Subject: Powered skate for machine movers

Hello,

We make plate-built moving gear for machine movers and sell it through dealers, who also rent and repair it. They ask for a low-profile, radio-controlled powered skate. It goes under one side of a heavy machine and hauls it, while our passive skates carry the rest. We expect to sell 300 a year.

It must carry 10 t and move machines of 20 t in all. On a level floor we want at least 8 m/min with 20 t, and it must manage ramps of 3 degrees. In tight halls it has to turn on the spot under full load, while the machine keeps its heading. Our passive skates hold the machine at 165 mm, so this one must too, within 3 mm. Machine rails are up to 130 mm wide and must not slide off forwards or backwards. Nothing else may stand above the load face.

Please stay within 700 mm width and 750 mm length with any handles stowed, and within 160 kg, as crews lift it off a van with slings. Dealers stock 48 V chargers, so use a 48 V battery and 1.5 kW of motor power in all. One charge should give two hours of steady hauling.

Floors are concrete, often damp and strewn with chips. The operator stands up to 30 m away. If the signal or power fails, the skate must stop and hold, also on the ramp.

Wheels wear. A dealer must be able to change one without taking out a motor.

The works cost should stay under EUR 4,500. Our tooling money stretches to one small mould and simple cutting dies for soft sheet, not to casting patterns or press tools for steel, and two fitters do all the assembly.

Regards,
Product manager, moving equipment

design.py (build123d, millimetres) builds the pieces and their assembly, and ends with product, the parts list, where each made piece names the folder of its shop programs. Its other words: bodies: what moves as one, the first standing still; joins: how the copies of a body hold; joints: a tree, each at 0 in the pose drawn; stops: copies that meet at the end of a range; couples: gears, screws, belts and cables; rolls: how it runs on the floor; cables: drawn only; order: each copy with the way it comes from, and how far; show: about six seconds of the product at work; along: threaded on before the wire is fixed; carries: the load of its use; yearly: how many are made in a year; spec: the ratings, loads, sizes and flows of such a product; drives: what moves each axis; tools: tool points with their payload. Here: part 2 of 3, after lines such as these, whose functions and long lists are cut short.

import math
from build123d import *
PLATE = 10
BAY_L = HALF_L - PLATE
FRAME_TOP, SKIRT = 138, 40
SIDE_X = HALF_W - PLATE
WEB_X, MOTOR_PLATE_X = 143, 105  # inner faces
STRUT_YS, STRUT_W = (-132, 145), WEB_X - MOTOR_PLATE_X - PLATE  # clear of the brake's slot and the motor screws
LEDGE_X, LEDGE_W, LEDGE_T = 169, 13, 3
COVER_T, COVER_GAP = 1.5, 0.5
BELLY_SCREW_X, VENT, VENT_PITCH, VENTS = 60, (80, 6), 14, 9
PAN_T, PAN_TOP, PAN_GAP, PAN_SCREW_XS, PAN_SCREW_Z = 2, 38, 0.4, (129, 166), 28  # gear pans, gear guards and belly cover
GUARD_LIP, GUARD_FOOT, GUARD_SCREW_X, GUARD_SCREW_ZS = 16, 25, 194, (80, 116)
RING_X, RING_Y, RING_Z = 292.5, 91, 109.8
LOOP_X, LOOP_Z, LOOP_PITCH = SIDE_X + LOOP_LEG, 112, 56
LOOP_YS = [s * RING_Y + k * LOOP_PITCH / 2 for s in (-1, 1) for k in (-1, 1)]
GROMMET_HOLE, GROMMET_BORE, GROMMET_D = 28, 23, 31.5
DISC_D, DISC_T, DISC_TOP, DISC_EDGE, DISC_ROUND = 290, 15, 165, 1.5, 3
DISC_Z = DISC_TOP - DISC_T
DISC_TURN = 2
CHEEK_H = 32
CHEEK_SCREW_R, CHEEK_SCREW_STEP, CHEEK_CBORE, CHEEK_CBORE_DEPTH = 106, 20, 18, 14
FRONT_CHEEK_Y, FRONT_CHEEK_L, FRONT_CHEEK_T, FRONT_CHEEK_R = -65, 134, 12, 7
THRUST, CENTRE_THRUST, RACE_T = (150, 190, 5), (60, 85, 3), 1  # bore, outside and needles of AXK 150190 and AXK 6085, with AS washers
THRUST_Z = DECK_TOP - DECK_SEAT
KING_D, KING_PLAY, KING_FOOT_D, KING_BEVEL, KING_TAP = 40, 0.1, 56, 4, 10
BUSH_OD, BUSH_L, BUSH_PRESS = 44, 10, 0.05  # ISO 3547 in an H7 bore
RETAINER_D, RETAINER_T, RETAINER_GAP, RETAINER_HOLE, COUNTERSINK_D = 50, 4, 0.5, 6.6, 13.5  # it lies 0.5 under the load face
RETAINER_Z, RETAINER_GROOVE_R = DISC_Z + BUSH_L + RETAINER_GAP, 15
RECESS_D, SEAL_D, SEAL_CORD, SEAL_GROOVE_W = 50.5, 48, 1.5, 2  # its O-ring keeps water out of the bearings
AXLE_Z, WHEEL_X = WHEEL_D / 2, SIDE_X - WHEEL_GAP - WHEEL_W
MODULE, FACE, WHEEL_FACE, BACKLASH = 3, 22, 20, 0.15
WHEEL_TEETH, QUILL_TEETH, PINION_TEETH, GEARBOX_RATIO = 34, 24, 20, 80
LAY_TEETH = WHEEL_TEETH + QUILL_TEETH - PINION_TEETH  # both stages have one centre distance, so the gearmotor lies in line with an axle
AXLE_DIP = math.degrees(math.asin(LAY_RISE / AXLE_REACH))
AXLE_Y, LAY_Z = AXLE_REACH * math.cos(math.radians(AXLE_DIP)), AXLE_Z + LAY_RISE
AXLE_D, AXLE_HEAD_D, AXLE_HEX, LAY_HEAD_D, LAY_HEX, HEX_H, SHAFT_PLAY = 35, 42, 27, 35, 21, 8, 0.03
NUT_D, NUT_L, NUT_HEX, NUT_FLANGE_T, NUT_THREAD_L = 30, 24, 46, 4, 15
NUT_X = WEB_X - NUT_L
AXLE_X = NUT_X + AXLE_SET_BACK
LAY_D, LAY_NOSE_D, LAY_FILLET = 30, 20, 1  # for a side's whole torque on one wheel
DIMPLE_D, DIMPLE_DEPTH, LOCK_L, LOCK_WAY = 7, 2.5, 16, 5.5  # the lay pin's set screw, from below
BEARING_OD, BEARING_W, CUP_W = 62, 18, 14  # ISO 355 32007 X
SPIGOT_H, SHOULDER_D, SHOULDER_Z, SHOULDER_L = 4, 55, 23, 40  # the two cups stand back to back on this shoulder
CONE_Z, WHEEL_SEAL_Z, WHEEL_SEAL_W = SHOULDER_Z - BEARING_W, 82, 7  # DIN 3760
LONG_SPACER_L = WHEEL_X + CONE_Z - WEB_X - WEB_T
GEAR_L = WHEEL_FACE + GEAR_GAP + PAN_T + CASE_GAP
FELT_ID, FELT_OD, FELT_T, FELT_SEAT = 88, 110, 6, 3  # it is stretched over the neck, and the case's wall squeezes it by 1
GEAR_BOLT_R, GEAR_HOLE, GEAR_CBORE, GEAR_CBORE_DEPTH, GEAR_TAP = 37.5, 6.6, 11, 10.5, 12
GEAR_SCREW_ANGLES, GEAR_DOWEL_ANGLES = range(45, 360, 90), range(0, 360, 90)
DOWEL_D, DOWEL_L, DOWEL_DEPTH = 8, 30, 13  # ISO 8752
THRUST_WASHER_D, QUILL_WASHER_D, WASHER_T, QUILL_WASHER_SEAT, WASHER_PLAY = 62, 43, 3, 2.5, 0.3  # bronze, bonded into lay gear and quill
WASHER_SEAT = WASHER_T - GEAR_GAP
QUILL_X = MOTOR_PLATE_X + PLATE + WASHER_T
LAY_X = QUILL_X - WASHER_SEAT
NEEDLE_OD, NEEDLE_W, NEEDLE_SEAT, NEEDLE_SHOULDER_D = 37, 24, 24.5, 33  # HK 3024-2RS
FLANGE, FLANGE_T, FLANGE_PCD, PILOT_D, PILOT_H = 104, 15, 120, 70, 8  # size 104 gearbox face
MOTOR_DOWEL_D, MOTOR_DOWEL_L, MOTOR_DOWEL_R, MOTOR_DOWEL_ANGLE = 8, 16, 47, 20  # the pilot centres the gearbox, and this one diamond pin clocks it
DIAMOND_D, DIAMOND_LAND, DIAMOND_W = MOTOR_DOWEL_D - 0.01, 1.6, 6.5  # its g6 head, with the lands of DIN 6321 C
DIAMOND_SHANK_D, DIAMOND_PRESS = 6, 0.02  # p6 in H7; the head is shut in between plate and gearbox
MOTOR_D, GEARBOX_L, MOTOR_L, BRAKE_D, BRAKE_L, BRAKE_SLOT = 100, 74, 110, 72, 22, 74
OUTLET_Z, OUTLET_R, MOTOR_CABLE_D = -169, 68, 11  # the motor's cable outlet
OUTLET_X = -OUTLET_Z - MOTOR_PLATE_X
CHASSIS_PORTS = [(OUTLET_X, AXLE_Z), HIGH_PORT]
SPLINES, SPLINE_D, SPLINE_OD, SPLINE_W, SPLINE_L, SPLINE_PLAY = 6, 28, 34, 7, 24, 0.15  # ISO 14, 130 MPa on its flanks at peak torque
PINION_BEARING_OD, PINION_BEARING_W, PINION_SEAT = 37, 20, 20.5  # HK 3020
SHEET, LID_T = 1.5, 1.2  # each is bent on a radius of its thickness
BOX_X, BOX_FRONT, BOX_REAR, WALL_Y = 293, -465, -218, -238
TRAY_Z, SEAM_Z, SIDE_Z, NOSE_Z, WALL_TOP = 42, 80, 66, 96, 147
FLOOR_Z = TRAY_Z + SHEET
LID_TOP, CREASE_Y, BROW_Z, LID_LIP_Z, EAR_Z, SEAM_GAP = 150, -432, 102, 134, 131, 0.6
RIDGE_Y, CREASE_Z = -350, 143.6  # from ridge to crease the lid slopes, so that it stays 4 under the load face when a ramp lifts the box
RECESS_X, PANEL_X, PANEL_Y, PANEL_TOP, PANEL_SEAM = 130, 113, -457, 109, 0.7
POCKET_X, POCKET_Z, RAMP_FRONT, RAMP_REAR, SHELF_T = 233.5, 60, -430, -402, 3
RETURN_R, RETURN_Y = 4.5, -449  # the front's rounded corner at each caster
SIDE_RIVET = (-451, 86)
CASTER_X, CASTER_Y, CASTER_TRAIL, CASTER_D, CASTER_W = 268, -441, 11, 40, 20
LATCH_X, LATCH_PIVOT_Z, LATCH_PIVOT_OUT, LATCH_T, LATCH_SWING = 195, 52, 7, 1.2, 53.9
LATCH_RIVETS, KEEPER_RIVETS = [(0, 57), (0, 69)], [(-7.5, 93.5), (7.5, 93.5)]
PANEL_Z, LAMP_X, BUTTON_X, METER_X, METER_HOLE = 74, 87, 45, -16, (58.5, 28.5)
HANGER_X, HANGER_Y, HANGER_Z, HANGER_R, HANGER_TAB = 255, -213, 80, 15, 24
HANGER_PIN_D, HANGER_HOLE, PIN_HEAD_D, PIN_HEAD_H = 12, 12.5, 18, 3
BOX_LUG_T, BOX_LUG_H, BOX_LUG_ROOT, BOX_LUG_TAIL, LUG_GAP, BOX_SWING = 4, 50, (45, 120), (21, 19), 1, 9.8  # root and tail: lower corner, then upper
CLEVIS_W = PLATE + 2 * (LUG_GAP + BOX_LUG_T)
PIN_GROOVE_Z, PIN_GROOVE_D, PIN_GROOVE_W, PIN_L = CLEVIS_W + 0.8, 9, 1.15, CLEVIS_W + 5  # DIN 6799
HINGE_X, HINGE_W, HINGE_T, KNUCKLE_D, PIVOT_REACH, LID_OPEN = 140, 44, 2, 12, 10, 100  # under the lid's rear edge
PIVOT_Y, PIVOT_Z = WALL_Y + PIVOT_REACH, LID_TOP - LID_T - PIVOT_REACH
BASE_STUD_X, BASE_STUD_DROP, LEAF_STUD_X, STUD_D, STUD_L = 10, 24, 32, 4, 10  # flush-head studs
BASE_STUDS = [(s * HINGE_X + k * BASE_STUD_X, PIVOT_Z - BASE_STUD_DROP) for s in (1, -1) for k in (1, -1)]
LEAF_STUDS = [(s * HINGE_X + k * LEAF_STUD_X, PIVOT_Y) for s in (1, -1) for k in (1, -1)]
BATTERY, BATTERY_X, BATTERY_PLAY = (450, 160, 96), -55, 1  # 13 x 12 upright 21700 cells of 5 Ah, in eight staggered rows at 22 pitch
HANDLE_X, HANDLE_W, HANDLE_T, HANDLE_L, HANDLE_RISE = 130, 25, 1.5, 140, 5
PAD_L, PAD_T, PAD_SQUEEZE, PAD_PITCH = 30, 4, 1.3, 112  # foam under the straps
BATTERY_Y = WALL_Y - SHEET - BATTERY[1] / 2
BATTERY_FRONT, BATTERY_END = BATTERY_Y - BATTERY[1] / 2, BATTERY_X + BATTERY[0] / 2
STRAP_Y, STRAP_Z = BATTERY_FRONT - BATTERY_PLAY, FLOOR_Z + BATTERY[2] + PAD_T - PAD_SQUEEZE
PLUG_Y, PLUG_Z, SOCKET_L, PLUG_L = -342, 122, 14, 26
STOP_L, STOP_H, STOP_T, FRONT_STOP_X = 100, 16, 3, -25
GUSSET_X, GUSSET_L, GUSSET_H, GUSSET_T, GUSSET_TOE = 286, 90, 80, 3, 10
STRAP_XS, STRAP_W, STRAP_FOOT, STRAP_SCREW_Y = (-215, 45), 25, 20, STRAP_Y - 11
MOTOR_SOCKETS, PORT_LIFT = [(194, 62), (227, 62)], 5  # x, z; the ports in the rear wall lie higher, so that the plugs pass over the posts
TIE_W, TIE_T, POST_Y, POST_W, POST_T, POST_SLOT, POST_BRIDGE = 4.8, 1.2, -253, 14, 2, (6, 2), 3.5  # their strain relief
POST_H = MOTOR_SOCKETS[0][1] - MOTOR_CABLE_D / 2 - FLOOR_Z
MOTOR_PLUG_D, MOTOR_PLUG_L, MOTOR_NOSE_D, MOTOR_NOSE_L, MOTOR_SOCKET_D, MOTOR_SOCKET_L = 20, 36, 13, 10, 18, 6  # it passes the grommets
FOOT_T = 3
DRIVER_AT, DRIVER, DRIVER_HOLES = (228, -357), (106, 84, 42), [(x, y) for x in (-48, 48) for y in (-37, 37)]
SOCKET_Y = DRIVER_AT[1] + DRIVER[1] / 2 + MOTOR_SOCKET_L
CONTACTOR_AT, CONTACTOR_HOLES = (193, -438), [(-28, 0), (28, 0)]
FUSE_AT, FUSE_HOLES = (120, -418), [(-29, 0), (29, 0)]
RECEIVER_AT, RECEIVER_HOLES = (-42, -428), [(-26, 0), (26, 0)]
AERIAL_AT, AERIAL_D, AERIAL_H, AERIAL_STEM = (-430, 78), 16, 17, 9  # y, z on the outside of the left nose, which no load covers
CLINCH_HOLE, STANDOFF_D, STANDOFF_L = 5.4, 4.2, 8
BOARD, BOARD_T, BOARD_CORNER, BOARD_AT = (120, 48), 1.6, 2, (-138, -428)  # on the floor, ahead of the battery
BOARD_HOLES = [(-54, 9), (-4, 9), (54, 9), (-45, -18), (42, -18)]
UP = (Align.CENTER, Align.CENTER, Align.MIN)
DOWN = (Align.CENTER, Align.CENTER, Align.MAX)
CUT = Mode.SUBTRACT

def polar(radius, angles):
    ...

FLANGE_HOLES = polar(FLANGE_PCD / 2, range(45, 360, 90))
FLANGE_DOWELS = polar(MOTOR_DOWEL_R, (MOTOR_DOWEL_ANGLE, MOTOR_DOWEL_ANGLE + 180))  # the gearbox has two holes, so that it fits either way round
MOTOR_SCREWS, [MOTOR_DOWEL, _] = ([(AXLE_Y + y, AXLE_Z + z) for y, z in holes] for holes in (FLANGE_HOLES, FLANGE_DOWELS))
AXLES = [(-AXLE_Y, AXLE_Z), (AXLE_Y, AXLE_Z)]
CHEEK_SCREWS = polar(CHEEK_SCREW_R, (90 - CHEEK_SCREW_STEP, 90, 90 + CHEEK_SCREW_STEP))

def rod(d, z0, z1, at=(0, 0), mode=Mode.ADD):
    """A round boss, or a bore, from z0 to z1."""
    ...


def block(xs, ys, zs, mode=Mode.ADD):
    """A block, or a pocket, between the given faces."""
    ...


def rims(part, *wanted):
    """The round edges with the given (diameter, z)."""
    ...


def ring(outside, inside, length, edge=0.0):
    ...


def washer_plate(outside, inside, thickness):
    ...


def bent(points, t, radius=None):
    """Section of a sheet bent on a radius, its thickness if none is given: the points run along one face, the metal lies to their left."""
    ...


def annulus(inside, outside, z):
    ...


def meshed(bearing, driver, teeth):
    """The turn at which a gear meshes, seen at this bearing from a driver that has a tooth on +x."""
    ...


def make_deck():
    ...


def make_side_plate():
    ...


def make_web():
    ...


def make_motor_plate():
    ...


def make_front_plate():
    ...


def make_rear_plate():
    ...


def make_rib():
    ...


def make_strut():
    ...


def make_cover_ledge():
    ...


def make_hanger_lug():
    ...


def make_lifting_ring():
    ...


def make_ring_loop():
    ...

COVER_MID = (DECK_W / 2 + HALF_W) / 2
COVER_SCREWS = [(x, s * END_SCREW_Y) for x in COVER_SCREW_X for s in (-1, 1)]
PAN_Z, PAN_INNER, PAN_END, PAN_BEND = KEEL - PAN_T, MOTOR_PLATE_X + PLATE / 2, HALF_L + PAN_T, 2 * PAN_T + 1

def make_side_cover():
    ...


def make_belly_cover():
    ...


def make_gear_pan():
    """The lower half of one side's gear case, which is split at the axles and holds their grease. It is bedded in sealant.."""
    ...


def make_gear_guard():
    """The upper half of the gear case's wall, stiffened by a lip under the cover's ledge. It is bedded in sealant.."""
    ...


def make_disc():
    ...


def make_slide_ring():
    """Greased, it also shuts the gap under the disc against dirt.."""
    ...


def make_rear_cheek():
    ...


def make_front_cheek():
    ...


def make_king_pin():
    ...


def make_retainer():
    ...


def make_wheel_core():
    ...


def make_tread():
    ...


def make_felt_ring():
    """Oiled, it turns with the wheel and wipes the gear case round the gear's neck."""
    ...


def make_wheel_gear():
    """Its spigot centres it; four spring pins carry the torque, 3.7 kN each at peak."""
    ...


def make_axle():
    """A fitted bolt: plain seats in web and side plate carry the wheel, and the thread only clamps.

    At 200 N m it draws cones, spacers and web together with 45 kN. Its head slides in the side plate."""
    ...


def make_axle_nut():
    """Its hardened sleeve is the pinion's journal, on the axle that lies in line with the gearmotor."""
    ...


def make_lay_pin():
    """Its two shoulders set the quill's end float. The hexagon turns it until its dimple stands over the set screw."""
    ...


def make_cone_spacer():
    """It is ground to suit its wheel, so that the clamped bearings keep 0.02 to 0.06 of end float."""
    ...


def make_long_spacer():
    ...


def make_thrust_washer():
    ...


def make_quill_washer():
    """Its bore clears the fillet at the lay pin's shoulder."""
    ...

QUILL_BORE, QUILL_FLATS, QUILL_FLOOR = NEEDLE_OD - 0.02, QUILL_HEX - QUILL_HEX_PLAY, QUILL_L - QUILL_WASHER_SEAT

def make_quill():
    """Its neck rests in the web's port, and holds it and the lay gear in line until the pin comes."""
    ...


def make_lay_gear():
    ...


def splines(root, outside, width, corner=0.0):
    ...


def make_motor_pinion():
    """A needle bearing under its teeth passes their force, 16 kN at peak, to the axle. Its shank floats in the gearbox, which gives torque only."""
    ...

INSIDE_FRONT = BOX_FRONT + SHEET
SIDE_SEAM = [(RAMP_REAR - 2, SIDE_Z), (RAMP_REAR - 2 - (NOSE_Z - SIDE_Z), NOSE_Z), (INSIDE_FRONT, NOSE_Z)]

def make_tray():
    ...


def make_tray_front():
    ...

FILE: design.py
def tray_cheek(side):
    """The front, from the seam at the sunk panel to the corner; side is 1 on the right and -1 on the left."""
    seam, x, tab_end, tab_top = RECESS_X + PANEL_SEAM, BOX_X - SHEET, SIDE_RIVET[0] + 10, NOSE_Z - 2
    with BuildPart() as p:
        extrude(Plane.XY.offset(POCKET_Z) * bent([(seam, BOX_FRONT), (x, BOX_FRONT), (x, tab_end)], SHEET), tab_top - POCKET_Z)
        block((seam, BOX_X), (BOX_FRONT, BOX_FRONT + 5), (SEAM_Z, tab_top), CUT)
        # Below the caster's shelf it turns into the pocket, with a relief over the bend.
        extrude(Plane.XY.offset(TRAY_Z) * bent([(seam, BOX_FRONT), (POCKET_X, BOX_FRONT), (POCKET_X, RETURN_Y)], SHEET, RETURN_R), POCKET_Z - SHEET - TRAY_Z)
        block((seam, POCKET_X - RETURN_R - 2 * SHEET), (BOX_FRONT, INSIDE_FRONT), (TRAY_Z, POCKET_Z))
        with Locations(Location((x, *SIDE_RIVET), (0, 90, 0))):
            Hole(5.2 / 2, 2 * SHEET)
        with Locations(*[Location((LATCH_X + u, BOX_FRONT, z), (90, 0, 0)) for u, z in LATCH_RIVETS]):
            Hole(3.1 / 2, 2 * SHEET)
        if side < 0:
            mirror(about=Plane.YZ, mode=Mode.REPLACE)
    return p.part


def make_right_tray_cheek():
    return tray_cheek(1)


def make_left_tray_cheek():
    return tray_cheek(-1)


def make_lid():
    bend, seam = 2 * LID_T, 0.2
    slope = Vector(0, CREASE_Y - BOX_FRONT, CREASE_Z - BROW_Z).normalized()
    under = (LID_T + seam) / slope.Y  # the sides tuck in under the slope
    with BuildPart() as p:
        profile = [(BOX_REAR, LID_LIP_Z), (BOX_REAR, LID_TOP), (RIDGE_Y, LID_TOP), (CREASE_Y, CREASE_Z), (BOX_FRONT, BROW_Z), (BOX_FRONT, SEAM_Z + SEAM_GAP)]
        extrude(Plane.YZ * bent(profile, LID_T), BOX_X)
        block((BOX_X - bend, BOX_X), (RIDGE_Y + 2, BOX_REAR), (LID_LIP_Z, LID_TOP), CUT)
        shoulder = bent([(BOX_X, LID_TOP - 8), (BOX_X, LID_TOP), (BOX_X - 8, LID_TOP)], LID_T)
        extrude(Plane.XZ.offset(bend + 1.5 - BOX_REAR) * shoulder, BOX_REAR - bend - 1.5 - RIDGE_Y - 3.5)
        with BuildSketch(Plane.YZ.offset(BOX_X - LID_T)):
            on_slope = lambda y: (y, BROW_Z + (y - BOX_FRONT) * slope.Z / slope.Y - under)
            Polygon((BOX_REAR, EAR_Z), (BOX_REAR, LID_TOP - bend), (RIDGE_Y + 2, LID_TOP - bend), (RIDGE_Y, LID_TOP - LID_T - seam),
                    (CREASE_Y + 2, CREASE_Z - LID_T - seam), on_slope(CREASE_Y - 2), on_slope(INSIDE_FRONT),
                    *SIDE_SEAM[::-1], (WALL_Y, SIDE_Z), (WALL_Y, EAR_Z), align=None)
        extrude(amount=LID_T)
        # Notch round the sunk panel
        notch_x, notch_top = RECESS_X + 2, (PANEL_Y - 1 - BOX_FRONT) / slope.Y
        block((0, notch_x), (BOX_FRONT, BOX_FRONT + 2), (SEAM_Z, BROW_Z), CUT)
        with BuildSketch(Plane((0, BOX_FRONT, BROW_Z), x_dir=(1, 0, 0), z_dir=(0, -slope.Z, slope.Y))):
            Polygon((0, -3), (notch_x, -3), (notch_x, 1.5), (PANEL_X + 1.5, notch_top), (0, notch_top), align=None)
        extrude(amount=3, both=True, mode=CUT)
        with Locations(*[Location((LATCH_X + u, BOX_FRONT, z), (90, 0, 0)) for u, z in KEEPER_RIVETS]):
            Hole(3.1 / 2, 2 * LID_T)
        mirror(about=Plane.YZ)
        with Locations(*[(x, y, LID_TOP) for x, y in LEAF_STUDS]):
            Hole(STUD_D / 2, LID_T)
    return p.part


def caster_shelf(side):
    """Its origin lies on the underside, on the caster's axis; side is 1 on the right and -1 on the left."""
    inner, outer = POCKET_X - CASTER_X, BOX_X - 2 * SHEET - CASTER_X
    with BuildPart() as p:
        profile = [(INSIDE_FRONT - CASTER_Y, 0), (RAMP_FRONT + 4 - CASTER_Y, 0), (RAMP_REAR - CASTER_Y, FLOOR_Z - POCKET_Z)]
        extrude(Plane.YZ.offset(inner) * bent(profile, SHELF_T), outer - inner)
        chamfer(p.edges().filter_by(Axis.Z).sort_by(Axis.X)[-1], 2)
        Hole(8.5 / 2)
        if side < 0:
            mirror(about=Plane.YZ, mode=Mode.REPLACE)
    return p.part


def make_right_caster_shelf():
    return caster_shelf(1)


def make_left_caster_shelf():
    return caster_shelf(-1)


def make_box_lug():
    with BuildPart() as p:  # its two free corners stop the box's swing on the front plate
        with BuildSketch():
            low, high = [(WALL_Y - HANGER_Y, z - HANGER_Z) for z in BOX_LUG_ROOT]
            Polygon(low, (BOX_LUG_TAIL[0], -BOX_LUG_H / 2), (BOX_LUG_TAIL[1], BOX_LUG_H / 2), high, align=None)
        extrude(amount=BOX_LUG_T)
        Hole(HANGER_HOLE / 2)
    return p.part


def make_hanger_pin():
    with BuildPart() as p:
        rod(PIN_HEAD_D, -PIN_HEAD_H, 0)
        rod(HANGER_PIN_D, 0, PIN_GROOVE_Z)
        rod(PIN_GROOVE_D, PIN_GROOVE_Z, PIN_GROOVE_Z + PIN_GROOVE_W)
        rod(HANGER_PIN_D, PIN_GROOVE_Z + PIN_GROOVE_W, PIN_L)
        chamfer(rims(p, (HANGER_PIN_D, PIN_L)), 1)
    return p.part


def make_cable_post():
    with BuildPart() as p:  # a motor's cable lies on it
        with BuildSketch() as s:
            Rectangle(POST_W, POST_H, align=(Align.CENTER, Align.MIN))
            fillet(s.vertices().group_by(Axis.Y)[-1], 3)
            with Locations((0, POST_H - POST_BRIDGE)):
                Rectangle(*POST_SLOT, align=(Align.CENTER, Align.MAX), mode=CUT)
        extrude(amount=POST_T)
    return p.part


def make_battery_stop():
    with BuildPart() as p:
        with BuildSketch() as s:
            Rectangle(STOP_L, STOP_H, align=(Align.CENTER, Align.MIN))
            fillet(s.vertices().group_by(Axis.Y)[-1], 4)
        extrude(amount=STOP_T)
    return p.part


def make_tray_gusset():
    with BuildPart() as p:  # braces the rear wall, which carries the hangers, on the floor
        with BuildSketch() as s:
            Polygon((0, 0), (0, GUSSET_H), (-GUSSET_TOE, GUSSET_H), (-GUSSET_L, GUSSET_TOE), (-GUSSET_L, 0), align=None)
            chamfer(s.vertices().sort_by_distance((0, 0, 0))[0], 2 * SHEET)
        extrude(amount=GUSSET_T)
    return p.part


def make_battery_strap():
    """Its origin lies under its screw."""
    leg, top = STRAP_Y - STRAP_SCREW_Y, STRAP_Z - FLOOR_Z
    with BuildPart() as p:
        extrude(Plane.YZ * bent([(leg - STRAP_FOOT, 0), (leg, 0), (leg, top), (WALL_Y + 2 - STRAP_SCREW_Y, top)], SHEET), STRAP_W / 2, both=True)
        Hole(4.5 / 2, 2 * SHEET)
    return p.part


def make_battery_pad():
    with BuildPart() as p:
        with BuildSketch():
            RectangleRounded(STRAP_W, PAD_L, 2)
        extrude(amount=PAD_T)
    return p.part


def make_control_board():
    with BuildPart() as p:
        with BuildSketch():
            RectangleRounded(*BOARD, BOARD_CORNER)
            with Locations(*BOARD_HOLES):
                Circle(3.2 / 2, mode=CUT)
        extrude(amount=BOARD_T)
    return p.part


# ---- Bought: gearmotor, with z = 0 on its flange face ----
MOTOR_END = -GEARBOX_L - MOTOR_L
OUTPUT_D, CARRIER_D, CARRIER_ZS = 50, 84, (-66, -10)


def make_gearbox():
    with BuildPart() as p:
        with BuildSketch():
            RectangleRounded(FLANGE, FLANGE, 8)
            with Locations(*FLANGE_HOLES):
                Circle(8 / 2, mode=CUT)  # M8
        extrude(amount=-FLANGE_T)
        rod(FLANGE - 1, -GEARBOX_L, -FLANGE_T)
        rod(PILOT_D - 0.04, 0, PILOT_H)
        chamfer(rims(p, (PILOT_D - 0.04, PILOT_H), (FLANGE - 1, -GEARBOX_L)), 0.5)
        for at in FLANGE_DOWELS:
            rod(MOTOR_DOWEL_D + 0.03, PLATE - MOTOR_DOWEL_L - 1, 0, at, CUT)
        rod(OUTPUT_D + 0.06, CARRIER_ZS[1], PILOT_H, mode=CUT)
        rod(CARRIER_D + 2, *CARRIER_ZS, mode=CUT)
        rod(14.06, -GEARBOX_L, CARRIER_ZS[0], mode=CUT)
    return p.part


def make_gearbox_shaft():
    rear, front = CARRIER_ZS[0] + 0.1, CARRIER_ZS[1] - 0.1
    with BuildPart() as p:
        rod(CARRIER_D, rear, front)  # planet carriers
        rod(OUTPUT_D, front, PILOT_H)
        extrude(Plane.XY.offset(PILOT_H) * splines(SPLINE_D + 1, SPLINE_OD, SPLINE_W), -SPLINE_L - 1, mode=CUT)  # ISO 14 hub, with the tips of its splines eased
        rod(15, rear, -39, mode=CUT)
    return p.part


def make_motor_stator():
    with BuildPart() as p:
        rod(MOTOR_D, MOTOR_END, -GEARBOX_L)
        chamfer(p.edges().filter_by(GeomType.CIRCLE), 1)
        with BuildSketch(Plane.XY.offset(-GEARBOX_L - 12)):  # cooling fins
            with PolarLocations(MOTOR_D / 2, 24):
                Rectangle(8, 6)
        extrude(amount=-64, mode=CUT)
        block((40, OUTLET_R - 6), (-16, 16), (OUTLET_Z - 14, OUTLET_Z + 14))
        with BuildSketch(Plane.YZ.offset(OUTLET_R - 6)):
            with Locations((0, OUTLET_Z)):
                Circle(18 / 2)
        extrude(amount=6)
        rod(56, MOTOR_END + 16, -GEARBOX_L - 14, mode=CUT)
        rod(14.06, MOTOR_END, -GEARBOX_L, mode=CUT)
    return p.part


def make_motor_rotor():
    with BuildPart() as p:
        rod(14, MOTOR_END - BRAKE_L + 6, -40)
        rod(55, MOTOR_END + 16.1, -GEARBOX_L - 14.1)
        rod(58, MOTOR_END - 11, MOTOR_END - 6)  # brake disc
    return p.part


def make_motor_brake():
    with BuildPart() as p:
        rod(BRAKE_D, MOTOR_END - BRAKE_L, MOTOR_END)
        chamfer(rims(p, (BRAKE_D, MOTOR_END - BRAKE_L)), 2)
        rod(60, MOTOR_END - 11.2, MOTOR_END - 5.8, mode=CUT)
        rod(16, MOTOR_END - BRAKE_L + 4, MOTOR_END, mode=CUT)
    return p.part


def make_motor_plug():
    with BuildPart() as p:  # its origin lies on the socket's mouth
        rod(MOTOR_PLUG_D, -MOTOR_PLUG_L, 0)
        rod(MOTOR_NOSE_D, 0, MOTOR_NOSE_L)
        chamfer(rims(p, (MOTOR_PLUG_D, -MOTOR_PLUG_L)), 3)
        chamfer(rims(p, (MOTOR_NOSE_D, MOTOR_NOSE_L)), 0.8)
        block((-1, 1), (0, MOTOR_NOSE_D / 2 + 1), (0, MOTOR_NOSE_L - 2))  # key
    return p.part


# ---- Bought: bearings, seals and clips ----
RACE_R, RACE_SLOPE = 25, math.tan(math.radians(17))  # the cup's raceway, from its back face on z = 0


def make_wheel_bearing_inner():
    with BuildPart() as p:  # the cone, with its rollers as a ring
        with BuildSketch(Plane.XZ):
            rollers = [(RACE_R - 0.02 + z * RACE_SLOPE, z) for z in (1.5, CUP_W)]
            Polygon((AXLE_D / 2, 0), (21.5, 0), (21.5, 1.5), *rollers, (24.5, CUP_W + 1), (24.5, BEARING_W), (AXLE_D / 2, BEARING_W), align=None)
        revolve(axis=Axis.Z)
        chamfer(rims(p, (AXLE_D, BEARING_W)), 1)
        chamfer(rims(p, (AXLE_D, 0)), 0.3)
    return p.part


def make_wheel_bearing_outer():
    with BuildPart() as p:  # the cup
        rod(BEARING_OD, 0, CUP_W)
        chamfer(rims(p, (BEARING_OD, 0)), 1)
        Cone(RACE_R, RACE_R + CUP_W * RACE_SLOPE, CUP_W, align=UP, mode=CUT)
    return p.part


def make_wheel_seal():
    with BuildPart() as p:
        add(ring(BEARING_OD, AXLE_HEAD_D + 2, WHEEL_SEAL_W, 0.5))
        extrude(annulus(AXLE_HEAD_D - 0.6, AXLE_HEAD_D + 3, 1.5), 1)  # its lip
        extrude(annulus(AXLE_HEAD_D + 6, BEARING_OD - 4, 0), WHEEL_SEAL_W - 2, mode=CUT)
    return p.part


def thrust_washer_of(bore, outside, _):
    return washer_plate(outside, bore, RACE_T)


def thrust_cage_of(bore, outside, needles):
    with BuildPart() as p:
        extrude(annulus(bore + 0.4, outside - 0.4, needles / 5), 0.6 * needles)
        extrude(annulus(bore + 6, outside - 6, 0), needles)  # needles, as a ring of their height
    return p.part


def make_retainer_seal():
    with BuildPart() as p:
        Torus((SEAL_D + SEAL_CORD) / 2, SEAL_CORD / 2)
    return p.part


def make_e_clip():
    with BuildPart() as p:
        with BuildSketch():
            Circle(18.5 / 2)
            Circle(PIN_GROOVE_D / 2, mode=CUT)
            Rectangle(10, 7.6, align=(Align.MIN, Align.CENTER), mode=CUT)
        extrude(amount=1.1)
    return p.part


def make_cable_tie():
    r = MOTOR_CABLE_D / 2
    [(x, y)] = polar(r, [-30])
    with BuildPart() as p:  # round a motor's cable and through its post
        with BuildSketch(mode=Mode.PRIVATE) as held:
            Circle(r)
            Polygon((x, y), (-x, y), (-POST_T / 2 - 0.2, -r - POST_BRIDGE), (POST_T / 2 + 0.2, -r - POST_BRIDGE), align=None)
        with BuildSketch():
            offset(held.sketch, TIE_T)
            add(held.sketch, mode=CUT)
        extrude(amount=TIE_W / 2, both=True)
        block((-3.5, 3.5), (r, r + 5), (-4, 4))
    return p.part


def grommet(wall):
    with BuildPart() as p:
        rod(GROMMET_D, -2, 0)
        rod(GROMMET_HOLE, 0, wall)
        rod(GROMMET_D, wall, wall + 2)
        Hole(GROMMET_BORE / 2)
        fillet(rims(p, (GROMMET_BORE, -2), (GROMMET_BORE, wall + 2)), 1.5)
    return p.part


# ---- Bought: casters, with their origin on the floor under the swivel ----
def make_caster_stem():
    with BuildPart() as p:
        rod(28, POCKET_Z - 5, POCKET_Z)
        fillet(rims(p, (28, POCKET_Z)), 2)
        rod(8, POCKET_Z - 10, POCKET_Z + 14)
        rod(18, POCKET_Z - 10, POCKET_Z - 8.1)
    return p.part


def make_caster_fork():
    crown, half = POCKET_Z - 8, CASTER_W / 2 + 1
    with BuildPart() as p:
        with BuildSketch(Plane.YZ):
            Polygon((-11, crown + 1), (-CASTER_TRAIL - 6, CASTER_D / 2), (-CASTER_TRAIL + 5, CASTER_D / 2 - 3), (11, crown - 10), (11, crown + 1), align=None)
            with Locations((-CASTER_TRAIL, CASTER_D / 2)):
                Circle(6)
        extrude(amount=half + 1.5, both=True)
        block((-half, half), (-30, 30), (0, crown), CUT)
        rod(33, crown, crown + 2.95)
        rod(8.1, crown, POCKET_Z, mode=CUT)
        with Locations(Location((0, -CASTER_TRAIL, CASTER_D / 2), (0, 90, 0))):
            Cylinder(3, 2 * half)
            with Locations((0, 0, half + 2.5), (0, 0, -half - 2.5)):
                Cylinder(4.5, 2.5)
    return p.part


def make_caster_hub():
    with BuildPart() as p:
        rod(29, -CASTER_W / 2, CASTER_W / 2)
        rod(23, CASTER_W / 2 - 2, CASTER_W / 2, mode=CUT)
        rod(23, -CASTER_W / 2, 2 - CASTER_W / 2, mode=CUT)
        rod(11, -CASTER_W / 2 - 0.9, CASTER_W / 2 + 0.9)
        Hole(6.06 / 2)
    return p.part


def make_caster_tyre():
    with BuildPart() as p:
        Cylinder(CASTER_D / 2, CASTER_W)
        fillet(p.edges().filter_by(GeomType.CIRCLE), 3.5)
        Hole(29 / 2)
    return p.part


# ---- Bought: torque hinges, with their origin on the pivot ----
HINGE_PIN_D, HINGE_STOP = 6, 215  # the stop's face, in degrees from the rear over the top


def make_hinge_base():
    wall = HINGE_T - PIVOT_REACH
    with BuildPart() as p:
        block((-HINGE_W / 2, HINGE_W / 2), (-PIVOT_REACH, wall), (-BASE_STUD_DROP - 8, 4))
        with BuildSketch(Plane.YZ):
            Circle(KNUCKLE_D / 2)
            Polygon((wall, 4), (wall, wall * math.tan(math.radians(HINGE_STOP))), (0, 0), (0, 4), align=None)
        extrude(amount=HINGE_W / 2, both=True)
        with Locations(Rot(0, 90, 0)):
            Cylinder(KNUCKLE_D / 2 + 0.1, HINGE_W / 2 + 0.1, mode=CUT)
            Cylinder(HINGE_PIN_D / 2, HINGE_W)
        with Locations(*[Location((s * BASE_STUD_X, wall, -BASE_STUD_DROP), (-90, 0, 0)) for s in (-1, 1)]):
            Hole(4.5 / 2, HINGE_T)
    return p.part


def make_hinge_leaf():
    under, half = PIVOT_REACH - HINGE_T, 7
    with BuildPart() as p:
        block((-LEAF_STUD_X - half, LEAF_STUD_X + half), (-half, half), (under, PIVOT_REACH))
        with BuildSketch(Plane.YZ):
            Circle(KNUCKLE_D / 2)
            Polygon((-3, 0), (0, 0), *polar(under - 0.2, [HINGE_STOP + LID_OPEN]), (half, -3), (half, under), (-3, under), align=None)
            Circle((HINGE_PIN_D + 0.04) / 2, mode=CUT)
        extrude(amount=HINGE_W / 4, both=True)
        with Locations(*[(s * LEAF_STUD_X, 0, PIVOT_REACH) for s in (-1, 1)]):
            Hole(4.5 / 2, HINGE_T)
    return p.part

# ---- Bought: latches and panel parts, with z = 0 on the wall and z pointing out of the box ----
def make_latch_base():
    with BuildPart() as p:
        block((-14, 14), (45, 74), (0, LATCH_T))
        with BuildSketch(Plane.YZ.offset(14 - LATCH_T)) as s:
            with Locations((45, 0)):
                Rectangle(29, 11, align=Align.MIN)
            fillet(s.vertices().group_by(Axis.Y)[-1], 3)
        extrude(amount=LATCH_T)
        mirror(about=Plane.YZ)
        with Locations(Location((0, LATCH_PIVOT_Z, LATCH_PIVOT_OUT), (0, 90, 0))):
            Cylinder(1.5, 29)
        with Locations(*LATCH_RIVETS):
            Hole(3.1 / 2, 2 * LATCH_T)
    return p.part


def make_latch_lever():
    with BuildPart() as p:
        with BuildSketch(Plane.YZ.offset(10.5)):
            Polygon((48, 3), (76, 3), (84.5, LATCH_T), (87.5, LATCH_T), (87.5, 5), (78, 11), (48, 12.2), align=None)
            with Locations((LATCH_PIVOT_Z, LATCH_PIVOT_OUT)):
                Circle(3.1 / 2, mode=CUT)
        extrude(amount=2.2)
        mirror(about=Plane.YZ)
        block((-11, 11), (84.5, 87.5), (LATCH_T, 5))  # the bail's bar
        block((-11, 11), (63, 77), (9.5, 11))
        block((-11, 11), (56.5, 60), (8, 11))
        with BuildSketch(Plane.XY.offset(11)) as s:  # finger tab
            with Locations((0, 29)):
                Rectangle(25.4, 24, align=(Align.CENTER, Align.MIN))
            fillet(s.vertices().group_by(Axis.Y)[0], 2.5)
        extrude(amount=LATCH_T)
    return p.part


def make_latch_keeper():
    with BuildPart() as p:
        with BuildSketch():
            with Locations((0, 91)):
                RectangleRounded(26, 16, 2.5)
            with Locations(*KEEPER_RIVETS):
                Circle(3.1 / 2, mode=CUT)
        extrude(amount=LATCH_T)
        block((-8, 8), (83, 84.5), (0, 6.5))
    return p.part


LAMP_STEM, BUTTON_BODY, METER_DEPTH = 20, 28, 13


def make_lamp():
    with BuildPart() as p:
        rod(24, 0, 7)
        fillet(rims(p, (24, 7)), 1.5)
        rod(10, -LAMP_STEM, 0)
        chamfer(rims(p, (10, -LAMP_STEM)), 0.8)
        rod(18, 5, 7, mode=CUT)
        rod(20, 4, 5, mode=CUT)  # the lens's flange lies under the bezel
    return p.part


def make_lamp_lens():
    with BuildPart() as p:
        with BuildSketch(Plane.XZ):
            with BuildLine():
                Polyline((0, 10), (0, 4), (10, 4), (10, 5), (9, 5), (9, 7))
                RadiusArc((9, 7), (0, 10), -15)
            make_face()
        revolve(axis=Axis.Z)
    return p.part


def make_power_button():
    with BuildPart() as p:
        rod(48, 0, 2.5)  # yellow collar of the emergency stop
        chamfer(rims(p, (48, 2.5)), 1.2)
        rod(22, -16, 0)
        rod(18, -BUTTON_BODY, -16)
        rod(18, -4, 2.5, mode=CUT)
    return p.part


def make_button_cap():
    with BuildPart() as p:
        rod(18, -4, 8)
        rod(40, 8, 19)  # mushroom head, no further out than the latches
        fillet(rims(p, (40, 19)), 4)
    return p.part


def make_meter():
    wide, high = METER_HOLE[0] - 0.3, METER_HOLE[1] - 0.3
    with BuildPart() as p:
        with BuildSketch():
            RectangleRounded(61, 33, 5)
        extrude(amount=2.5)
        block((-wide / 2, wide / 2), (-high / 2, high / 2), (-METER_DEPTH, 0))
        with BuildSketch(Plane.XZ):  # snap arm and its barb
            Polygon((wide / 2, -SHEET), (wide / 2, -8), (wide / 2 + 0.7, -SHEET), align=None)
        extrude(amount=5, both=True)
        block((wide / 2 - 2.6, wide / 2 - 1.2), (-6, 6), (-10, 0), CUT)
        for y in (-6, 5):
            block((wide / 2 - 2.6, wide / 2), (y, y + 1), (-10, 0), CUT)
        block((wide / 2 - 2.6, wide / 2), (-6, 6), (-0.5, 0), CUT)
        split(bisect_by=Plane.YZ)
        mirror(about=Plane.YZ)
        block((-18, 14), (-8, 8), (1.5, 2.5), CUT)
        block((-20, 16), (-10, 10), (0.5, 1.5), CUT)
        with BuildSketch(Plane.XY.offset(2.5)):  # its two keys
            with Locations((23, -6), (23, 6)):
                RectangleRounded(7, 7, 2)
        extrude(amount=0.5)
    return p.part


def make_meter_glass():
    with BuildPart() as p:
        block((-18, 14), (-8, 8), (1.5, 2.3))
        block((-20, 16), (-10, 10), (0.5, 1.5))
    return p.part


# ---- Bought: electric units, standing on z = 0 ----
def foot(length, width, holes):
    with BuildPart() as p:
        with BuildSketch():
            RectangleRounded(length, width, 3)
            with Locations(*holes):
                Circle(4.5 / 2, mode=CUT)
        extrude(amount=FOOT_T)
    return p.part


def make_battery():
    with BuildPart() as p:
        Box(*BATTERY, align=UP)
        fillet(p.edges().filter_by(Axis.X), 4)
        with Locations((BATTERY[0] / 2, PLUG_Y - BATTERY_Y, PLUG_Z - FLOOR_Z)):  # quick-connect socket
            Box(SOCKET_L, 40, 20, align=(Align.MIN, Align.CENTER, Align.CENTER))
            with Locations((2, 0, 0)):
                Box(SOCKET_L, 32, 12, align=(Align.MIN, Align.CENTER, Align.CENTER), mode=CUT)
        with Locations(Location((BATTERY[0] / 2, 45, PLUG_Z - FLOOR_Z), (0, 90, 0))):  # charging socket
            Cylinder(9, 6, align=UP)
        end, top = HANDLE_L / 2, BATTERY[2]
        arch = bent([(-end, top), (15 - end, top), (30 - end, top + HANDLE_RISE), (end - 30, top + HANDLE_RISE), (end - 15, top), (end, top)], HANDLE_T, 10)
        for x in (-HANDLE_X, HANDLE_X):  # two strap handles
            extrude(Plane.YZ.offset(x) * arch, HANDLE_W / 2, both=True)
    return p.part


def make_battery_plug():
    with BuildPart() as p:
        block((2 - SOCKET_L, 0), (-16, 16), (-6, 6))
        block((0, PLUG_L), (-18, 18), (-8, 8))
        chamfer(p.edges().filter_by(Axis.Y).group_by(Axis.X)[-1], 2)
    return p.part


DRIVER_STUDS, DRIVER_COMMAND, STUD_H = [(-23, -22), (34, -22)], (-38, -4), 14


def make_motor_driver():
    with BuildPart() as p:
        Box(*DRIVER, align=UP)
        with Locations(*[(x, y, FOOT_T) for x, y in DRIVER_HOLES]):
            Box(10, 10, DRIVER[2], align=UP, mode=CUT)
            Hole(4.5 / 2, FOOT_T)
        for k in range(6):  # cooling fins
            block((DRIVER[0] / 2 - 5, DRIVER[0] / 2), (-DRIVER[1] / 2, DRIVER[1] / 2), (6 + 6 * k, 9 + 6 * k), CUT)
        for at in DRIVER_STUDS:  # B+ and B-
            rod(16, DRIVER[2], DRIVER[2] + 4, at)
            rod(8, DRIVER[2], DRIVER[2] + STUD_H, at)
        with Locations((*DRIVER_COMMAND, DRIVER[2])):
            Box(18, 8, 6, align=UP)
        # A keyed socket for each motor's phases, Hall sensors, thermistor and brake
        with Locations(*[Location((x - DRIVER_AT[0], SOCKET_Y - DRIVER_AT[1], z - FLOOR_Z), (90, 0, 0)) for x, z in MOTOR_SOCKETS]):
            Cylinder(MOTOR_SOCKET_D / 2, MOTOR_SOCKET_L, align=UP)
            Cylinder(MOTOR_NOSE_D / 2 + 0.03, MOTOR_NOSE_L + 0.5, align=UP, mode=CUT)
            Box(2.2, MOTOR_NOSE_D / 2 + 1.2, MOTOR_NOSE_L, align=(Align.CENTER, Align.MIN, Align.MIN), mode=CUT)
    return p.part


CONTACTOR_D, CONTACTOR_H, CONTACTOR_STUD = 42, 50, 12


def make_contactor():
    with BuildPart() as p:
        add(foot(68, 26, CONTACTOR_HOLES))
        rod(CONTACTOR_D, 0, CONTACTOR_H)
        fillet(rims(p, (CONTACTOR_D, CONTACTOR_H)), 2)
        for s in (-1, 1):
            rod(8, CONTACTOR_H, CONTACTOR_H + STUD_H, (s * CONTACTOR_STUD, 0))
        block((-1.5, 1.5), (-16, 16), (CONTACTOR_H, CONTACTOR_H + 12))
    return p.part


FUSE_H, FUSE_STUD, BLADE_AT, BLADE_H = 14, 15, (0, -15), 20


def make_main_fuse():
    with BuildPart() as p:
        add(foot(70, 22, FUSE_HOLES))
        Box(44, 22, FUSE_H, align=UP)
        block((-6, 6), (-6, 6), (FUSE_H, FUSE_H + 8))
        for s in (-1, 1):
            rod(8, FUSE_H, FUSE_H + STUD_H, (s * FUSE_STUD, 0))
        with Locations(BLADE_AT):  # the blade fuse of the board's lead
            Box(20, 8, BLADE_H, align=UP)
    return p.part


RECEIVER_H, RECEIVER_PLUG, RECEIVER_COAX = 16, 6, -12


def make_receiver():
    with BuildPart() as p:
        add(foot(62, 30, RECEIVER_HOLES))
        Box(40, 30, RECEIVER_H, align=UP)
        block((RECEIVER_PLUG - 8, RECEIVER_PLUG + 8), (-3, 3), (RECEIVER_H, RECEIVER_H + 4))
        rod(6, RECEIVER_H, RECEIVER_H + 4, (RECEIVER_COAX, 0))
    return p.part


def make_aerial():
    with BuildPart() as p:
        rod(AERIAL_D, 0, AERIAL_H)
        fillet(rims(p, (AERIAL_D, AERIAL_H)), 5)
        rod(6, -AERIAL_STEM, 0)
    return p.part


# ---- Standard fasteners: a screw's origin is under its head ----
def screw(size, length, head_d, head_h, socket=0.0, dome=0.0):
    with BuildPart() as p:
        rod(head_d, 0, head_h)
        fillet(rims(p, (head_d, head_h)), dome or head_h / 10)
        rod(size, -length, 0)
        chamfer(rims(p, (size, -length)), min(0.6, 0.12 * size))
        with BuildSketch(Plane.XY.offset(head_h)):
            if socket:
                RegularPolygon(socket / 2, 6, major_radius=False)
            else:
                Rectangle(size, size / 5)
                Rectangle(size / 5, size)
        extrude(amount=-0.55 * head_h, mode=CUT)
    return p.part


def sunk_screw(size, length, socket):
    with BuildPart() as p:  # its origin is the top of its head
        Cone(size / 2, 1.12 * size, 0.62 * size, align=DOWN)
        rod(size, -length, 0)
        chamfer(rims(p, (size, -length)), size / 10)
        with BuildSketch():
            RegularPolygon(socket / 2, 6, major_radius=False)
        extrude(amount=-0.37 * size, mode=CUT)
    return p.part


def make_hinge_stud():
    with BuildPart() as p:
        rod(STUD_D, 0, STUD_L)
        chamfer(rims(p, (STUD_D, STUD_L)), 0.48)
    return p.part


def make_lock_screw():
    with BuildPart() as p:
        rod(5, -LOCK_L, 0)
        chamfer(rims(p, (5, -LOCK_L)), 0.6)
        with BuildSketch():
            RegularPolygon(2.5 / 2, 6, major_radius=False)
        extrude(amount=-3, mode=CUT)
    return p.part


def nut(size, flats, height, collar=0.0):
    with BuildPart() as p:
        with BuildSketch():
            RegularPolygon(flats / 2, 6, major_radius=False)
        extrude(amount=height)
        if collar:
            rod(0.94 * flats, height, height + collar)
        Hole(size / 2)
    return p.part


def rivet(d, grip):
    with BuildPart() as p:
        with BuildSketch(Plane.XZ):
            with BuildLine():
                rim, head = 0.875 * d, 0.6 * d
                Polyline((rim, 0), (d / 2, 0), (d / 2, -grip), (rim, -grip))
                TangentArc((0, head), (rim, 0), tangent=(1, 0))
                TangentArc((0, -grip - head), (rim, -grip), tangent=(1, 0))
                Line((0, head), (0, -grip - head))
            make_face()
        revolve(axis=Axis.Z)
    return p.part


def make_dowel():
    d = DOWEL_D + 0.04
    with BuildPart() as p:
        rod(d, 0, DOWEL_L)
        chamfer(p.edges().filter_by(GeomType.CIRCLE), 0.8)
        Hole(5 / 2)
        block((0, d), (-0.5, 0.5), (0, DOWEL_L), CUT)
    return p.part


def make_motor_dowel():
    """A diamond pin. It is pressed in with its relieved sides, along x, in line with the pilot, so that its distance from the pilot may be 0.12 off."""
    head, land, shank = MOTOR_DOWEL_L - PLATE, DIAMOND_LAND / 2, DIAMOND_SHANK_D + DIAMOND_PRESS
    crest = math.sqrt((DIAMOND_D / 2) ** 2 - land ** 2)
    with BuildPart() as p:
        rod(DIAMOND_D, 0, head)
        chamfer(rims(p, (DIAMOND_D, 0)), 0.8)
        with BuildSketch():
            half = [(land, -DIAMOND_D), (land, -crest), (DIAMOND_W / 2, 0), (land, crest), (land, DIAMOND_D)]
            Polygon(*half, *[(-x, y) for x, y in half[::-1]], align=None)
        extrude(amount=head, mode=Mode.INTERSECT)
        rod(shank, head, MOTOR_DOWEL_L)
        chamfer(rims(p, (shank, MOTOR_DOWEL_L)), 0.8)
    return p.part


def make_clinch_nut():
    with BuildPart() as p:
        rod(7.9, 0, 2)
        rod(CLINCH_HOLE, -0.9, 0)
        Hole(4 / 2)
    return p.part


# ---- Places ----
def across(x, y=0, z=0, turn=0):
    """A piece's z along the product's x, and its y upward."""
    return Pos(x, y, z) * Location(Plane.YZ) * Rot(0, 0, turn)


def facing(y, x=0, z=0):
    """A piece's z toward the front, and its y upward."""
    return Pos(x, y, z) * Location(Plane.XZ)


FLIP = Rot(180, 0, 0)
SIDES = [Location(), Rot(0, 0, 180)]  # right, left
HANDS = (1, -1)  # right, left
TABLE = Rot(0, 0, DISC_TURN)
WHEELS = [side * across(WHEEL_X, y, AXLE_Z, meshed(bearing, QUILL_TEETH, WHEEL_TEETH)) for side in SIDES for y, bearing in ((-AXLE_Y, 180 + AXLE_DIP), (AXLE_Y, -AXLE_DIP))]
LAYS = [side * across(QUILL_X, 0, LAY_Z) for side in SIDES]
OUTPUTS = [side * across(MOTOR_PLATE_X, AXLE_Y, AXLE_Z, meshed(-AXLE_DIP, LAY_TEETH, PINION_TEETH)) for side in SIDES]
PINIONS = [place * Pos(0, 0, LAY_X - MOTOR_PLATE_X) for place in OUTPUTS]
MOTORS = [side * across(MOTOR_PLATE_X, AXLE_Y, AXLE_Z, turn) for side, turn in zip(SIDES, (180, 0))]  # both outlets face the box
BEARINGS = [place * seat for place in WHEELS for seat in (Pos(0, 0, SHOULDER_Z) * FLIP, Pos(0, 0, SHOULDER_Z + SHOULDER_L))]
LATCHES = [facing(BOX_FRONT, s * LATCH_X) for s in HANDS]
CASTERS = [Pos(s * CASTER_X, CASTER_Y) for s in HANDS]
CASTER_WHEEL = across(0, -CASTER_TRAIL, CASTER_D / 2)
LAMPS = [facing(PANEL_Y, s * LAMP_X, PANEL_Z) for s in HANDS]
BUTTON, METER = facing(PANEL_Y, BUTTON_X, PANEL_Z), facing(PANEL_Y, METER_X, PANEL_Z)
BEHIND_PANEL = Pos(0, 0, -SHEET) * FLIP
AERIAL = across(-BOX_X, *AERIAL_AT) * FLIP
HINGES = [Pos(s * HINGE_X, PIVOT_Y, PIVOT_Z) for s in HANDS]
STUDS = [facing(WALL_Y - SHEET, x, z) * FLIP for x, z in BASE_STUDS] + [Pos(x, y, LID_TOP) * FLIP for x, y in LEAF_STUDS]
# Along these, z points outboard on either side of the box.
HANGERS = [Pos(s * HANGER_X, HANGER_Y, HANGER_Z) * Location(Plane((0, 0, 0), x_dir=(0, 1, 0), z_dir=(s, 0, 0))) for s in HANDS]

if __name__ == "__main__":
    side_plate, web, motor_plate, strut, hanger_lug = make_side_plate(), make_web(), make_motor_plate(), make_strut(), make_hanger_lug()
    lifting_ring, ring_loop, side_cover, cover_ledge, gear_pan = make_lifting_ring(), make_ring_loop(), make_side_cover(), make_cover_ledge(), make_gear_pan()
    wheel_core, tread, wheel_gear, axle, lay_pin = make_wheel_core(), make_tread(), make_wheel_gear(), make_axle(), make_lay_pin()
    cone_spacer, long_spacer, thrust_washer, quill_washer = make_cone_spacer(), make_long_spacer(), make_thrust_washer(), make_quill_washer()
    quill, lay_gear, motor_pinion, axle_nut = make_quill(), make_lay_gear(), make_motor_pinion(), make_axle_nut()
    gear_guard, felt_ring, motor_dowel, pinion_bearing = make_gear_guard(), make_felt_ring(), make_motor_dowel(), ring(PINION_BEARING_OD, NUT_D, PINION_BEARING_W, 0.5)
    gearbox, gearbox_shaft, stator, rotor, brake = make_gearbox(), make_gearbox_shaft(), make_motor_stator(), make_motor_rotor(), make_motor_brake()
    bearing_inner, bearing_outer, wheel_seal, dowel = make_wheel_bearing_inner(), make_wheel_bearing_outer(), make_wheel_seal(), make_dowel()
    needle_bearing, thrust_race, centre_race = ring(NEEDLE_OD, LAY_D, NEEDLE_W, 0.5), thrust_washer_of(*THRUST), thrust_washer_of(*CENTRE_THRUST)
    lock_screw, e_clip, motor_plug = make_lock_screw(), make_e_clip(), make_motor_plug()
    box_lug, hanger_pin, battery_stop, battery_strap = make_box_lug(), make_hanger_pin(), make_battery_stop(), make_battery_strap()
    hinge_base, hinge_leaf, hinge_stud = make_hinge_base(), make_hinge_leaf(), make_hinge_stud()
    tray_gusset, battery_pad, cable_post, cable_tie = make_tray_gusset(), make_battery_pad(), make_cable_post(), make_cable_tie()
    caster_stem, caster_fork, caster_hub, caster_tyre = make_caster_stem(), make_caster_fork(), make_caster_hub(), make_caster_tyre()
    latch_base, latch_lever, latch_keeper, lamp, lamp_lens = make_latch_base(), make_latch_lever(), make_latch_keeper(), make_lamp(), make_lamp_lens()
    chassis_grommet, box_grommet, clinch_nut, standoff = grommet(PLATE), grommet(SHEET), make_clinch_nut(), ring(STANDOFF_D, 3, STANDOFF_L)
    cheek_screw, gear_screw, motor_screw = screw(10, 30, 16, 10, 8), screw(6, 25, 10, 6, 5), sunk_screw(8, 25, 5)
    belly_screw = screw(5, 12, 9.5, 2.75, 3, 2.4)
    pan_screw, strap_screw, board_screw = screw(4, 8, 8, 3.1, dome=1.8), screw(4, 6, 8, 3.1, dome=1.8), screw(3, 6, 5.6, 2.4, dome=1.3)
    caster_nut, hinge_nut, lamp_nut = nut(8, 13, 6.8, 2.4), nut(4, 7, 3.2, 1.8), nut(10, 16, 5)
    side_rivet, latch_rivet, keeper_rivet = rivet(5, 2 * SHEET), rivet(3, SHEET + LATCH_T), rivet(3, LID_T + LATCH_T)

    assembly = Compound(children=[
        Pos(0, 0, FRAME_TOP) * make_deck(),  # Deck-1
        Pos(0, 0, FRAME_TOP) * make_king_pin(),  # King pin-1
        *[side * across(SIDE_X) * side_plate for side in SIDES],  # Side plate
        *[side * across(WEB_X) * web for side in SIDES],  # Web
        *[side * across(MOTOR_PLATE_X) * motor_plate for side in SIDES],  # Motor plate
        *[side * facing(y + PLATE / 2, MOTOR_PLATE_X + PLATE) * strut for side in SIDES for y in STRUT_YS],  # Strut
        facing(PLATE / 2) * make_rib(),  # Rib-1
        *[side * Pos(LEDGE_X, 0, FRAME_TOP - LEDGE_T) * cover_ledge for side in SIDES],  # Cover ledge
        facing(-BAY_L) * make_front_plate(),  # Front plate-1
        SIDES[1] * facing(-BAY_L) * make_rear_plate(),  # Rear plate-1
        *[place * Pos(0, 0, -PLATE / 2) * hanger_lug for place in HANGERS],  # Hanger lug
        *[side * across(RING_X, y, RING_Z) * lifting_ring for side in SIDES for y in (-RING_Y, RING_Y)],  # Lifting ring
        *[side * facing(y, LOOP_X, LOOP_Z) * ring_loop for side in SIDES for y in LOOP_YS],  # Ring loop
        *[side * Pos(COVER_MID, 0, FRAME_TOP) * side_cover for side in SIDES],  # Side cover
        *[side * Pos(x, y, FRAME_TOP + COVER_T) * pan_screw for side in SIDES for x, y in COVER_SCREWS],  # Cover screw
        Location() * make_belly_cover(),  # Belly cover-1
        *[end * facing(-PAN_END, s * BELLY_SCREW_X, PAN_SCREW_Z) * belly_screw for end in SIDES for s in HANDS],  # Belly screw
        *[side * gear_pan for side in SIDES],  # Gear pan
        *[end * facing(-PAN_END, s * x, PAN_SCREW_Z) * belly_screw for end in SIDES for s in HANDS for x in PAN_SCREW_XS],  # Gear pan screw
        *[side * gear_guard for side in SIDES],  # Gear guard
        *[end * facing(BAY_L - PAN_T, s * GUARD_SCREW_X, z) * belly_screw for end in SIDES for s in HANDS for z in GUARD_SCREW_ZS],  # Guard screw
        *[facing(-BAY_L, x, z) * chassis_grommet for x, z in CHASSIS_PORTS],  # Chassis grommet
        facing(PLATE / 2, -OUTLET_X, AXLE_Z) * chassis_grommet,  # Chassis grommet-3

        Pos(0, 0, DISC_Z) * ring(BUSH_OD + BUSH_PRESS, KING_D, BUSH_L, 0.5),  # Pivot bush-1
        *[Pos(0, 0, z) * thrust_race for z in (THRUST_Z, THRUST_Z + RACE_T + THRUST[2])],  # Thrust race
        Pos(0, 0, THRUST_Z + RACE_T) * thrust_cage_of(*THRUST),  # Thrust cage-1
        *[Pos(0, 0, z) * centre_race for z in (THRUST_Z, THRUST_Z + RACE_T + CENTRE_THRUST[2])],  # Centre race
        Pos(0, 0, THRUST_Z + RACE_T) * thrust_cage_of(*CENTRE_THRUST),  # Centre cage-1
        Pos(0, 0, THRUST_Z) * make_slide_ring(),  # Slide ring-1
        TABLE * Pos(0, 0, DISC_Z) * make_disc(),  # Disc-1
        TABLE * Pos(0, 0, DISC_TOP) * make_rear_cheek(),  # Rear cheek-1
        *[TABLE * Pos(x, y, DISC_TOP + CHEEK_H - CHEEK_CBORE_DEPTH) * cheek_screw for x, y in CHEEK_SCREWS],  # Cheek screw
        TABLE * facing(FRONT_CHEEK_Y, 0, DISC_TOP) * make_front_cheek(),  # Front cheek-1
        Pos(0, 0, RETAINER_Z) * make_retainer(),  # Retainer-1
        Pos(0, 0, RETAINER_Z + RETAINER_T / 2) * make_retainer_seal(),  # Retainer seal-1
        Pos(0, 0, RETAINER_Z + RETAINER_T) * sunk_screw(6, 12, 4),  # Retainer screw-1

        *[place * wheel_core for place in WHEELS],  # Wheel core
        *[place * tread for place in WHEELS],  # Tread
        *[place * Pos(0, 0, -GEAR_L) * wheel_gear for place in WHEELS],  # Wheel gear
        *[place * Pos(0, 0, FELT_SEAT - FELT_T) * felt_ring for place in WHEELS],  # Felt ring
        *[place * Pos(x, y, GEAR_CBORE_DEPTH - GEAR_L) * FLIP * gear_screw for place in WHEELS for x, y in polar(GEAR_BOLT_R, GEAR_SCREW_ANGLES)],  # Gear screw
        *[place * Pos(x, y, DOWEL_DEPTH - 1 - DOWEL_L) * dowel for place in WHEELS for x, y in polar(GEAR_BOLT_R, GEAR_DOWEL_ANGLES)],  # Gear dowel
        *[place * bearing_outer for place in BEARINGS],  # Wheel bearing outer
        *[place * bearing_inner for place in BEARINGS],  # Wheel bearing inner
        *[place * Pos(0, 0, WHEEL_SEAL_Z) * wheel_seal for place in WHEELS],  # Wheel seal
        *[place * Pos(0, 0, SHOULDER_Z) * cone_spacer for place in WHEELS],  # Cone spacer
        *[place * Pos(0, 0, CONE_Z - LONG_SPACER_L) * long_spacer for place in WHEELS],  # Long spacer
        *[side * across(AXLE_X, *at) * axle for side in SIDES for at in AXLES],  # Axle
        *[side * across(NUT_X, *at) * axle_nut for side in SIDES for at in AXLES],  # Axle nut
        *[side * across(MOTOR_PLATE_X, 0, LAY_Z) * lay_pin for side in SIDES],  # Lay pin
        *[side * Pos(SIDE_X + PLATE / 2, 0, LAY_Z - LAY_HEAD_D / 2 + DIMPLE_DEPTH - LOCK_L) * FLIP * lock_screw for side in SIDES],  # Lock screw
        *[place * quill for place in LAYS],  # Quill
        *[place * Pos(0, 0, -WASHER_SEAT) * lay_gear for place in LAYS],  # Lay gear
        *[place * Pos(0, 0, z) * needle_bearing for place in LAYS for z in (NEEDLE_SEAT - NEEDLE_W, QUILL_FLOOR - NEEDLE_SEAT)],  # Needle bearing
        *[place * Pos(0, 0, -WASHER_T) * thrust_washer for place in LAYS],  # Thrust washer
        *[place * Pos(0, 0, QUILL_FLOOR) * quill_washer for place in LAYS],  # Quill washer
        *[place * gearbox for place in MOTORS],  # Gearbox
        *[place * stator for place in MOTORS],  # Motor stator
        *[place * brake for place in MOTORS],  # Motor brake
        *[place * rotor for place in MOTORS],  # Motor rotor
        *[place * Pos(x, y, PLATE) * motor_screw for place in MOTORS for x, y in FLANGE_HOLES],  # Motor screw
        *[side * across(MOTOR_PLATE_X + PLATE - MOTOR_DOWEL_L, *MOTOR_DOWEL, MOTOR_DOWEL_ANGLE) * motor_dowel for side in SIDES],  # Motor dowel
        *[place * gearbox_shaft for place in OUTPUTS],  # Gearbox shaft
        *[place * motor_pinion for place in PINIONS],  # Motor pinion
        *[place * Pos(0, 0, FACE - PINION_SEAT) * pinion_bearing for place in PINIONS],  # Pinion bearing

        Location() * make_tray(),  # Tray-1
        Location() * make_tray_front(),  # Tray front-1
        Location() * make_right_tray_cheek(),  # Right tray cheek-1
        Location() * make_left_tray_cheek(),  # Left tray cheek-1
        *[across(x, WALL_Y - SHEET, FLOOR_Z) * tray_gusset for x in (GUSSET_X, -GUSSET_X - GUSSET_T)],  # Tray gusset
        *[across(s * BOX_X, *SIDE_RIVET) * (Location() if s > 0 else FLIP) * side_rivet for s in HANDS],  # Side rivet
        Pos(CASTER_X, CASTER_Y, POCKET_Z) * make_right_caster_shelf(),  # Right caster shelf-1
        Pos(-CASTER_X, CASTER_Y, POCKET_Z) * make_left_caster_shelf(),  # Left caster shelf-1
        *[across(s * HANGER_X + x, HANGER_Y, HANGER_Z) * box_lug for s in HANDS for x in (-CLEVIS_W / 2, CLEVIS_W / 2 - BOX_LUG_T)],  # Box lug
        *[place * Pos(0, 0, CLEVIS_W / 2) * FLIP * hanger_pin for place in HANGERS],  # Hanger pin

        *[place * Pos(0, 0, CLEVIS_W / 2 - PIN_GROOVE_Z) * FLIP * Rot(0, 0, 180) * e_clip for place in HANGERS],  # Hanger clip
        *[place * caster_stem for place in CASTERS],  # Caster stem
        *[place * caster_fork for place in CASTERS],  # Caster fork
        *[place * CASTER_WHEEL * caster_hub for place in CASTERS],  # Caster hub
        *[place * CASTER_WHEEL * caster_tyre for place in CASTERS],  # Caster tyre
        *[place * Pos(0, 0, POCKET_Z + SHELF_T) * caster_nut for place in CASTERS],  # Caster nut
        Location() * make_lid(),  # Lid-1
        *[place * hinge_base for place in HINGES],  # Hinge base
        *[place * hinge_leaf for place in HINGES],  # Hinge leaf
        *[place * hinge_stud for place in STUDS],  # Hinge stud
        *[place * Pos(0, 0, sheet + HINGE_T) * hinge_nut for place, sheet in zip(STUDS, [SHEET] * 4 + [LID_T] * 4)],  # Hinge nut
        *[place * latch_base for place in LATCHES],  # Latch base
        *[place * latch_lever for place in LATCHES],  # Latch lever
        *[place * latch_keeper for place in LATCHES],  # Latch keeper
        *[place * Pos(u, z, LATCH_T) * latch_rivet for place in LATCHES for u, z in LATCH_RIVETS],  # Latch rivet
        *[place * Pos(u, z, LATCH_T) * keeper_rivet for place in LATCHES for u, z in KEEPER_RIVETS],  # Keeper rivet
        *[place * lamp for place in LAMPS],  # Lamp
        *[place * lamp_lens for place in LAMPS],  # Lamp lens
        *[place * BEHIND_PANEL * lamp_nut for place in LAMPS],  # Lamp nut
        BUTTON * make_power_button(),  # Power button-1
        BUTTON * make_button_cap(),  # Button cap-1
        BUTTON * BEHIND_PANEL * nut(22, 25, 3),  # Button nut-1
        METER * make_meter(),  # Battery meter-1
        METER * make_meter_glass(),  # Meter glass-1

        *[across(x, BATTERY_Y, FLOOR_Z) * battery_stop for x in (BATTERY_END + BATTERY_PLAY, BATTERY_END - BATTERY[0] - BATTERY_PLAY - STOP_T)],  # Battery stop
        facing(STRAP_Y, FRONT_STOP_X, FLOOR_Z) * battery_stop,  # Battery stop-3
        *[Pos(x, BATTERY_Y + s * PAD_PITCH / 2, STRAP_Z - PAD_T) * battery_pad for x in STRAP_XS for s in HANDS],  # Battery pad
